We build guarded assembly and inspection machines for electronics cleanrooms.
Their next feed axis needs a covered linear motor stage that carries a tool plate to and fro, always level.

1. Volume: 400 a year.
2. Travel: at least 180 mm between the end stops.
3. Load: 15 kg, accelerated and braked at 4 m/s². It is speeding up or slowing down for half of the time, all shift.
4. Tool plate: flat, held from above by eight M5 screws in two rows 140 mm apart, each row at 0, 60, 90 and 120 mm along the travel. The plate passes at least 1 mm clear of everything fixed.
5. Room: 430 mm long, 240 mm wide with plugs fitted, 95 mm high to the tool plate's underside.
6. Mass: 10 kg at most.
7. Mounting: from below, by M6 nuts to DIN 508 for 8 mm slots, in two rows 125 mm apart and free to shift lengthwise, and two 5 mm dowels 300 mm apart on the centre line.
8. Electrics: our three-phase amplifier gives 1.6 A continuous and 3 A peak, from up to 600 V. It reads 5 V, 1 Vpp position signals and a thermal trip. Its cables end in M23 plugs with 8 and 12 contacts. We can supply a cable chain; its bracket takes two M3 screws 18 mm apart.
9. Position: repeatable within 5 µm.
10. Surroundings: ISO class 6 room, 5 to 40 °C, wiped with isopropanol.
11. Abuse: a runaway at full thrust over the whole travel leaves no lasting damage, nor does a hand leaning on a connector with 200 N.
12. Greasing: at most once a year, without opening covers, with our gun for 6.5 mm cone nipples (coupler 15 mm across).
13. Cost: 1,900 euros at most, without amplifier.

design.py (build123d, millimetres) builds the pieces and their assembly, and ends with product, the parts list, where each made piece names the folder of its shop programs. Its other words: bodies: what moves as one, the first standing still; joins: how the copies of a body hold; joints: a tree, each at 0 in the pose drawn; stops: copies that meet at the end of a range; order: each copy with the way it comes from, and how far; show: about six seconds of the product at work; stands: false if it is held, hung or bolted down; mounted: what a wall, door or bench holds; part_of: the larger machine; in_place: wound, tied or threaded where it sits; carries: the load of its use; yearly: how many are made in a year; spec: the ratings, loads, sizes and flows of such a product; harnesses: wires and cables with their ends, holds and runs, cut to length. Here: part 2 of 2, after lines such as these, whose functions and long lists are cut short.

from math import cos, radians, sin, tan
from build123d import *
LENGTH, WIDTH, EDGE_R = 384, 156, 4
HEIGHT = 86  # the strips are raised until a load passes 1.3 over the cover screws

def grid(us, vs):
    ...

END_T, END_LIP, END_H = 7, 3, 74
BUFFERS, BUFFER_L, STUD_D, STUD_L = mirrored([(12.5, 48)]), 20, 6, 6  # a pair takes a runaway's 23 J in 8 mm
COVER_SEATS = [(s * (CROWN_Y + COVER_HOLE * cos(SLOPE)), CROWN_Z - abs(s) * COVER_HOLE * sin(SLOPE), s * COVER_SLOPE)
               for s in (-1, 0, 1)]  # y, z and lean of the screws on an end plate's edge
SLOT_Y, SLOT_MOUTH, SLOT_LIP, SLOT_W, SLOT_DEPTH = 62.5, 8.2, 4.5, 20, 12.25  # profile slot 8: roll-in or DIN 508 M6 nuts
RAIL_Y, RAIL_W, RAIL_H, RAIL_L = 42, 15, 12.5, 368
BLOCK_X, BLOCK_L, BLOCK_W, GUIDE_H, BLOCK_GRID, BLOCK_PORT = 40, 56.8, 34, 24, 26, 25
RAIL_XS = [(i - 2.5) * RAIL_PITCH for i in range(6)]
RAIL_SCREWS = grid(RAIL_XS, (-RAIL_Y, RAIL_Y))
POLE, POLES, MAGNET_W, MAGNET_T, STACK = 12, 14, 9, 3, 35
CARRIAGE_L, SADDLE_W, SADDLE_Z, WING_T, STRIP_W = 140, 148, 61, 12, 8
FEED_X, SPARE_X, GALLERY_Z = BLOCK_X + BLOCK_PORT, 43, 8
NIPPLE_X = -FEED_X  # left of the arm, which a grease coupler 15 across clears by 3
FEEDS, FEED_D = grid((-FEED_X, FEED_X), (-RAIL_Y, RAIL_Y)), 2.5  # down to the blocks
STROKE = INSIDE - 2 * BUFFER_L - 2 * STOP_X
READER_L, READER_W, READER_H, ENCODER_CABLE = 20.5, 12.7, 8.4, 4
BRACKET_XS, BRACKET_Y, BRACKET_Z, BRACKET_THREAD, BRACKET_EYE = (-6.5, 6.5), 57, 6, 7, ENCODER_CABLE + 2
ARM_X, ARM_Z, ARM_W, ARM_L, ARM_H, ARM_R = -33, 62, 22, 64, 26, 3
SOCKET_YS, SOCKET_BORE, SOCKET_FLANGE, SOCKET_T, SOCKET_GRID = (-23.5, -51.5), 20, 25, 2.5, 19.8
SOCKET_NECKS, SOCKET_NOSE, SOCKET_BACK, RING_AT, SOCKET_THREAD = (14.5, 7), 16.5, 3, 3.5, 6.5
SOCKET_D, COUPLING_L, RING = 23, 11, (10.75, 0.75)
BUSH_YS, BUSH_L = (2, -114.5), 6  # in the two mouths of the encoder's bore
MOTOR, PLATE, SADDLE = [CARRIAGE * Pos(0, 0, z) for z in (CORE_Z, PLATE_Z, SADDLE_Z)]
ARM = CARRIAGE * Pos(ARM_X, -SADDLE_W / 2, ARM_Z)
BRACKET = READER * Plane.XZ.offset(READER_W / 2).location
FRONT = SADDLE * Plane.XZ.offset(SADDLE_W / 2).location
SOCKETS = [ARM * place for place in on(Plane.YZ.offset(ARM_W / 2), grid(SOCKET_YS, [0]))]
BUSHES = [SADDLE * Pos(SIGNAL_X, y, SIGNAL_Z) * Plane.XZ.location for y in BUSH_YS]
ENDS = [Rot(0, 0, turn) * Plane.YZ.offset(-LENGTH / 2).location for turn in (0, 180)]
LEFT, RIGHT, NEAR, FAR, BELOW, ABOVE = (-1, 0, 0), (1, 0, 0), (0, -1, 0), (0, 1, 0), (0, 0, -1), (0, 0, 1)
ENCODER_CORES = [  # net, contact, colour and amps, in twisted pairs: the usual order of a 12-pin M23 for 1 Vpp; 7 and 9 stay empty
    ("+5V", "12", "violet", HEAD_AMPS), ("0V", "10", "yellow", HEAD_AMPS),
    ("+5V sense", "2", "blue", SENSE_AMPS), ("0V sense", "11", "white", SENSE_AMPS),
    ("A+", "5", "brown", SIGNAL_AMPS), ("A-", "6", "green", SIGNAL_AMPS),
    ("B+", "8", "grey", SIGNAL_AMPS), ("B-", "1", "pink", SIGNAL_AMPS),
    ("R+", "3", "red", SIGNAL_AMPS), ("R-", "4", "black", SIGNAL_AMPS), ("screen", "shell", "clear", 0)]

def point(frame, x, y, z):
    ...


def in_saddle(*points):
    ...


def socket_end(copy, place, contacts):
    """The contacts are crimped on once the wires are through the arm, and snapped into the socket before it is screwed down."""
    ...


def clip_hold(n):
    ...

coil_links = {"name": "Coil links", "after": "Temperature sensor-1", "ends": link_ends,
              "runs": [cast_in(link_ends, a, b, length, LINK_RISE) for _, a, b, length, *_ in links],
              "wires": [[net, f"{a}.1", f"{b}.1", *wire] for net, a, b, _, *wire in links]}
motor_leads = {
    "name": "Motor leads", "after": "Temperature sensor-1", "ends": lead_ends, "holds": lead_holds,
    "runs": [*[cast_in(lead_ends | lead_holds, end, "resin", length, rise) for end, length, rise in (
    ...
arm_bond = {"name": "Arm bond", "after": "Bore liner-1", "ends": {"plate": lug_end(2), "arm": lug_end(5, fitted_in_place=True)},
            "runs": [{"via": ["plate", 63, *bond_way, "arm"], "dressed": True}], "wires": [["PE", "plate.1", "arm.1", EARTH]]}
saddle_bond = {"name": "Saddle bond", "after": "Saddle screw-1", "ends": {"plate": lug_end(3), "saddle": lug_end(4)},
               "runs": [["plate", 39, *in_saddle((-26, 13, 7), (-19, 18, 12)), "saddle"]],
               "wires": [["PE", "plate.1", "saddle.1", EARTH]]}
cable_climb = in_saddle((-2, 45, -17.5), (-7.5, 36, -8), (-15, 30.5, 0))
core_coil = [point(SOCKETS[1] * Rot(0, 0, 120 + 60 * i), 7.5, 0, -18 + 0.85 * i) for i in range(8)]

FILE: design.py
encoder_cable = {
    "name": "Encoder cable", "after": "Bracket screw-3", "holds": {"clip": clip_hold(2)},
    "ends": {"head": {"on": "Read head-1", "by": "lead", "at": point(BRACKET, 0, 0, 0), "out": NEAR},
             "jacket": {"on": "Cable bush-2", "by": "strip", "after": "Cable bush-2", "at": point(BUSHES[1], 0, 0, BUSH_L / 2), "along": NEAR},
             "signal": socket_end("Signal socket-1", SOCKETS[1], 12)},
    "runs": [["head", 57.5, *cable_climb, "clip", 145.5, *in_saddle((-37, 13.5, 3)), point(BUSHES[0], 0, 0, 0), "jacket"],
             {"via": ["jacket", 73, *core_coil, point(SOCKETS[1], 0, 0, -2 * SOCKET_BACK), "signal"], "dressed": True}],
    "cables": [{"kind": "5x2x0.08 screened PUR cable", "d": ENCODER_CABLE, "from": "head", "to": "jacket",
                "cores": [[net, pin, pin, colour, amps] for net, pin, colour, amps in ENCODER_CORES]}],
    "wires": [[net, f"jacket.{pin}", f"signal.{pin}", f"0.08 mm2 {colour}", amps] for net, pin, colour, amps in ENCODER_CORES]}


def made(folder, material, finish):
    return {"folder": folder, "material": material, "finish": finish}


def unit(name, material, finish, grams, **more):
    return {"bought": name, "material": material, "finish": finish, "grams": grams, **more}


def thread(male, d, pitch, start, end):
    return {"male": male, "d": d, "pitch": pitch, "from": start, "to": end}


def coupling(neck):
    return [thread(True, SOCKET_D, 1, [0, 0, neck + SOCKET_NOSE - COUPLING_L], [0, 0, neck + SOCKET_NOSE])]


def copies(name, last, first=1):
    return [f"{name}-{i}" for i in range(first, last + 1)]


def put(names, way=(0, 0, 1), travel=90):
    return {"put": [names] if isinstance(names, str) else names, "from": way, "travel": travel}


def track(n):
    return {"group": f"track {n}", "steps": [
        {"put": [f"Back iron-{n}"]}, put(f"Magnet spacer-{n}"), put(copies("Magnet", n * POLES, (n - 1) * POLES + 1)),
        put(f"Track band-{n}")]}


def earthed(n, way=(0, 0, 1)):
    return [put(f"Earth {part}-{n}", way) for part in ("lug", "washer", "screw")]


def closed_end(n, outside, inside):
    return [{"group": f"end {n}", "steps": [{"put": [f"End plate-{n}"]}, put(copies("Buffer", 2 * n, 2 * n - 1), inside)]},
            put(f"@end {n}", outside), put(copies("End screw", 6 * n, 6 * n - 5), outside)]


BLACK = "black anodised"
GUIDE = f"profile rail guide size 15, low, {RAIL_L} long, with two preloaded ball blocks"

product = {
    "name": "Cleanroom linear motor stage",
    "yearly": 400,
    # The machine's guard covers the pinch points at the stroke's ends; its amplifier limits speed and current and reads the PTCs
    "part_of": "guarded handling or inspection machine",
    "stands": False, "mounted": ["Base-1"],  # bolted down by its T-slots in use
    "pieces": {
        "Base": made("base", "aluminium 6063-T6", "aluminium"),
        "Side cover": made("side_cover", "aluminium 6063-T6", "aluminium"),
        "End plate": made("end_plate", "aluminium 7075-T6", BLACK),
        "Top cover": made("top_cover", "aluminium 5052-H32", BLACK),
        "Back iron": made("back_iron", "mild steel S235", "nickel"),
        "Magnet spacer": made("magnet_spacer", "aluminium 5052-H32", "aluminium"),
        "Track band": made("track_band", "stainless steel 304", "stainless steel"),
        "Core": made("core", "electrical steel M400-50A", "steel"),
        "Core bar": made("core_bar", "mild steel S235", "nickel"),
        "Tooth sleeve": made("tooth_sleeve", "insulation winding", "#e6dcc0 plastic"),
        "Coil": made("coil", "copper winding", "copper"),
        "Potting": made("potting", "cast epoxy", "black plastic"),
        "Carriage plate": made("carriage_plate", "aluminium 6061-T6", BLACK),
        "Saddle": made("saddle", "aluminium 6061-T6", BLACK),
        "Head bracket": made("head_bracket", "aluminium 5052-H32", BLACK),
        "Connector arm": made("connector_arm", "aluminium 6061-T6", BLACK),
        "Arm lid": made("arm_lid", "aluminium 5052-H32", BLACK),
        "Rail": unit(GUIDE, "steel", "steel", 460),
        "Guide block": unit(GUIDE, "steel", "steel", 150, threads=[
            thread(False, 4, 0.7, [x, y, GUIDE_H], [x, y, GUIDE_H - 6]) for x, y in grid(*[(-BLOCK_GRID / 2, BLOCK_GRID / 2)] * 2)]),
        "Rail cap": unit("rail hole cap for M4", "acetal (POM)", "grey plastic", 0.1),
        "Magnet": unit(f"NdFeB block magnet N42SH {STACK} x {MAGNET_W} x {MAGNET_T}", "magnet NdFeB", "nickel", 7.3),
        "Scale tape": unit("self-adhesive steel scale tape, 40 um period, one reference mark", "stainless steel", "stainless steel", 3),
        "Read head": unit("linear encoder read head, 1 Vpp, 5 V 1.1 W", "aluminium", "dark grey paint", 6, threads=[
            thread(False, 3, 0.5, [x, -READER_W / 2, 0], [x, BRACKET_THREAD - READER_W / 2, 0]) for x in BRACKET_XS]),
        "PTC thermistor": unit("bead of a triple PTC thermistor DIN 44082, 110 C, double sleeved for 4 kV", "ceramic", "blue plastic", 0.1),
        "Temperature sensor": unit("silicon temperature sensor 1 kohm, double sleeved for 4 kV", "silicon", "white plastic", 0.1),
        "Buffer": unit("conical polyurethane buffer 20 x 20, 90 Shore A, stud M6 x 6", "rubber PU", "black rubber", 11,
                       threads=[thread(True, STUD_D, 1, [0, 0, 0], [0, 0, -STUD_L])]),
        "Grease nipple": unit("straight grease nipple M5, 6.5 cone head", "stainless steel", "nickel", 3,
                              threads=[thread(True, 5, 0.8, [0, 0, 0], [0, 0, -5])]),
        "Power socket": unit("M23 flange socket, 3 + PE + 4 crimp pins, 630 V 28 A", "zinc", "nickel", 55, threads=coupling(SOCKET_NECKS[0])),
        "Signal socket": unit("M23 flange socket, 12 crimp pins, 160 V 7 A", "zinc", "nickel", 40, threads=coupling(SOCKET_NECKS[1])),
        "Socket ring": {"bought": "ORING 20x1.5"},
        "Dust cap": unit("push-on dust cap for M23", "LDPE", "#eeeef0 plastic", 1.4),
        "Earth lug": unit("crimp ring terminal DIN 46234 3-1, M3, 0.5 to 1 mm2", "copper", "tin", 0.5),
        "Earth washer": unit("serrated lock washer DIN 6798 A 3.2", "stainless steel", "stainless steel", 0.05),
        "Frame earth washer": unit("serrated lock washer DIN 6798 A 5.3", "stainless steel", "stainless steel", 0.2),
        "Bore liner": unit("silicone insulating sleeve 6 x 0.6", "silicone", "black rubber", 0.8),
        "Lead liner": unit("silicone insulating sleeve 7 x 0.6", "silicone", "black rubber", 0.1),
        "Cable bush": unit("silicone insulating sleeve 4 x 0.6", "silicone", "black rubber", 0.1),
        "Cable clip": unit("miniature P-clip for a cable of 4, M3, heat-stabilised nylon", "PA6 V0", "white plastic", 0.2),
        "Grease seal": {"bought": "ORING 3x1"},
        "Dowel": {"bought": "ISO2338 4x16"},
        # A4-80; all but the plugs and the earth screws go in with a medium thread locker
        **{name: {"bought": size, "finish": "stainless steel"} for name, size in {
            "End screw": "ISO7380 M6x20", "Cover screw": "ISO7380 M4x10", "Rail screw": "ISO4762 M4x16",
            "Track screw": "ISO7380 M4x12", "Core screw": "ISO4762 M4x8", "Inner block screw": "ISO4762 M4x16",
            "Outer block screw": "ISO4762 M4x12", "Bracket screw": "ISO7380 M3x8", "Saddle screw": "ISO4762 M5x16",
            "Gallery plug": "ISO4026 M5x5", "End plug": "ISO4026 M3x3", "Arm screw": "ISO4762 M4x12",
            "Socket screw": "ISO4762 M2.5x8", "Earth screw": "ISO7380 M3x6", "Lid screw": "ISO10642 M2.5x6",
            "Frame earth screw": "ISO7380 M5x20", "Side cover screw": "ISO10642 M4x16", "Clip screw": "ISO7380 M3x6"}.items()},
    },
    "bodies": {"frame": ["Base-1"], "carriage": [copy for name, count in {
        "Carriage plate": 1, "Guide block": 4, "Core": 1, "Core bar": 2, "Tooth sleeve": 6, "Coil": 6, "PTC thermistor": 3,
        "Temperature sensor": 1, "Potting": 1, "Core screw": 4, "Inner block screw": 8, "Outer block screw": 8,
        "Grease seal": 8, "Dowel": 2, "Read head": 1, "Head bracket": 1, "Bracket screw": 4, "Saddle": 1, "Saddle screw": 4,
        "Gallery plug": 2, "End plug": 1, "Grease nipple": 1, "Connector arm": 1, "Arm screw": 2, "Power socket": 1,
        "Signal socket": 1, "Socket screw": 8, "Socket ring": 2, "Dust cap": 2, "Earth lug": 5, "Earth screw": 5,
        "Earth washer": 5, "Bore liner": 1, "Lead liner": 1, "Cable bush": 2, "Cable clip": 2, "Clip screw": 2,
        "Arm lid": 1, "Lid screw": 2}.items() for copy in copies(name, count)]},
    "joins": [
        *[[f"Magnet-{i + 1}", f"{piece}-{i // POLES + 1}", "glue"] for i in range(2 * POLES) for piece in ("Back iron", "Track band")],
        *[[f"Magnet spacer-{i}", f"Back iron-{i}", "glue"] for i in (1, 2)],
        ["Scale tape-1", "Base-1", "glue"],
        *[[f"Rail cap-{i + 1}", f"Rail-{i // len(RAIL_XS) + 1}", "press"] for i in range(len(RAIL_SCREWS))],
        *[[sleeve, "Core-1", "glue"] for sleeve in copies("Tooth sleeve", 6)],
        *[[f"Coil-{i}", f"Tooth sleeve-{i}", "glue"] for i in range(1, 7)],
        ["Temperature sensor-1", "Coil-3", "glue"], *[[f"PTC thermistor-{i}", f"Coil-{i + 3}", "glue"] for i in (1, 2, 3)],
        *[["Potting-1", insert, "overmould"] for insert in ["Core-1", *copies("Coil", 6)]],  # cast round them in vacuum
        *[[dowel, "Carriage plate-1", "press"] for dowel in copies("Dowel", 2)],
        *[[plug, "Saddle-1", "glue"] for plug in [*copies("Gallery plug", 2), "End plug-1", "Grease nipple-1"]],
        ["Bore liner-1", "Saddle-1", "press"], ["Lead liner-1", "Carriage plate-1", "press"],
        ["Cable bush-1", "Saddle-1", "press"], ["Cable bush-2", "Connector arm-1", "press"],
        ["Dust cap-1", "Power socket-1", "press"], ["Dust cap-2", "Signal socket-1", "press"],
    ],
    "joints": [{"name": "travel", "type": "slide", "on": "frame", "moves": "carriage",
                "at": point(PLATE, 0, 0, 0), "axis": RIGHT, "range": [0, STROKE]}],
    # Both buffers of an end are struck, and give up to 8 mm beyond the range; one of each pair is named
    "stops": [{"joint": "travel", "at": 0, "between": ["Carriage plate-1", "Buffer-1"]},
              {"joint": "travel", "at": STROKE, "between": ["Carriage plate-1", "Buffer-3"]}],
    "harnesses": [coil_links, motor_leads, arm_bond, saddle_bond, encoder_cable],
    "order": [
        {"put": ["Base-1"]}, put(copies("Rail", 2)), put(copies("Rail screw", 12)), put(copies("Rail cap", 12)),
        put("Scale tape-1"), track(1), put("@track 1"), put(copies("Track screw", 6)),
        {"group": "carriage", "steps": [
            # each coil is wound on its sleeve, and the two go on together
            {"put": ["Core-1"]}, put(copies("Core bar", 2), NEAR), put(copies("Tooth sleeve", 6), BELOW),
            put(copies("Coil", 6), BELOW), put([*copies("PTC thermistor", 3), "Temperature sensor-1"], NEAR),
            {"put": ["Potting-1"], "in_place": "poured"},
            put("Carriage plate-1"), put(copies("Core screw", 4)), put(copies("Dowel", 2)),
            put("Lead liner-1"),
            # the blocks stay on their arbors, and the front pair's screws slack, until they are on the rails
            put(copies("Grease seal", 4), BELOW), put(copies("Guide block", 4), BELOW),
            put(copies("Inner block screw", 8) + copies("Outer block screw", 8)),
            {"group": "encoder", "steps": [{"put": ["Read head-1"]}, put("Head bracket-1", NEAR), put(copies("Bracket screw", 2), NEAR)]},
            put("@encoder", FAR), put(copies("Bracket screw", 4, 3), FAR), put("Cable clip-2"), put("Clip screw-2")]},
        put("@carriage", RIGHT, LENGTH),  # runs on at the end that has no magnets yet
        track(2), put("@track 2"), put(copies("Track screw", 12, 7)),  # a section is let down on two guide studs in its screw holes
        put("Side cover-1"), put(copies("Grease seal", 8, 5)), put("Saddle-1"), put(copies("Saddle screw", 4)),
        *earthed(3), *earthed(4),  # the leads and the encoder cable have come up through the saddle's windows
        put(copies("Gallery plug", 2) + ["Grease nipple-1"], NEAR), put("End plug-1", RIGHT),
        *closed_end(1, LEFT, RIGHT), *closed_end(2, RIGHT, LEFT),
        put(copies("Side cover screw", 2), LEFT), put(copies("Side cover screw", 8, 7), RIGHT),
        put("Frame earth washer-1", LEFT), put("Frame earth screw-1", LEFT),  # the user's earth lug goes under it
        # the wires go bare-ended from the windows through the bores; the arm's lug is crimped on next, and the arm slides over it
        put("Bore liner-1", NEAR), put("Connector arm-1", NEAR), put(copies("Arm screw", 2), NEAR),
        *earthed(5, RIGHT), *earthed(2),
        {"put": ["Cable bush-1"], "path": [[0, 10, 0], [0, 0, 30]]},  # threaded on the cable beforehand, and slid into its seat
        {"put": ["Cable bush-2"], "path": [[0, -10, 0], [-30, 0, 0]]},
        put(["Power socket-1", "Signal socket-1"], RIGHT), put(copies("Socket screw", 8), RIGHT),
        *earthed(1), put("Cable clip-1"), put("Clip screw-1"),  # the spare lead is drawn back into the front window first
        put(copies("Socket ring", 2), RIGHT), put("Arm lid-1", LEFT), put(copies("Lid screw", 2), LEFT),
        # the read head is set by its signal before the rear cover shuts it in
        put("Side cover-2", FAR), put(copies("Side cover screw", 4, 3), LEFT), put(copies("Side cover screw", 6, 5), RIGHT),
        put("Top cover-1"), *[put([f"Cover screw-{i}", f"Cover screw-{i + 3}"], (0, sin(radians(lean)), cos(radians(lean))))
                              for i, (_, _, lean) in enumerate(COVER_SEATS, 1)],
        put("Dust cap-2", RIGHT), put("Dust cap-1", RIGHT),
    ],
    "show": [{"move": {"travel": STROKE}, "seconds": 1.5}, {"move": {"travel": STROKE * 2 / 3}, "seconds": 0.8},
             {"move": {"travel": STROKE / 3}, "seconds": 0.8}, {"move": {"travel": STROKE}, "seconds": 1.2},
             {"move": {"travel": 0}, "seconds": 1.5}],
    "carries": [{"on": ["Saddle-1"], "newtons": 200}],
    "spec": {
        "size": [LENGTH, (WIDTH + SADDLE_W) / 2 + ARM_L, HEIGHT], "grams": 8550, "range_c": [5, 40],
        "volts": 600, "watts": 55,  # the amplifier's highest link voltage, and the winding's loss at peak current
        # the coils push on the track directly, 62 N continuous and 105 N at peak: drive and output are one joint
        "work": [{"drive": "travel", "by": "motor", "out": "travel", "travel": STROKE, "newtons": 62, "rated": 105}],
        "loads": [{"on": "Saddle-1", "newtons": 200, "way": BELOW}, {"joint": "travel", "newtons": 105},
                  {"on": "Core-1", "newtons": 450, "way": BELOW},  # the magnets' pull
                  {"on": "Connector arm-1", "newtons": 200, "way": BELOW, "at": point(ARM, 0, SOCKET_YS[1], ARM_H / 2)},  # a hand
                  {"on": "End plate-1", "newtons": 6500, "way": LEFT, "at": point(ENDS[0], 0, BUFFERS[0][1], END_T)}],  # a runaway
        "flows": [{"of": "grease", "bar": 5, "in": point(FRONT, NIPPLE_X, GALLERY_Z, -7), "out": point(PLATE, x, y, 2), "bore": 2}
                  for x, y in FEEDS],
        "mates": [["Saddle-1", "M5"], *[["Base-1", "T-slot 8", [0, y, SLOT_LIP], RIGHT] for y in (-SLOT_Y, SLOT_Y)], ["Base-1", "M5"],
                  ["Power socket-1", "M23x1"], ["Signal socket-1", "M23x1"]],
    },
}
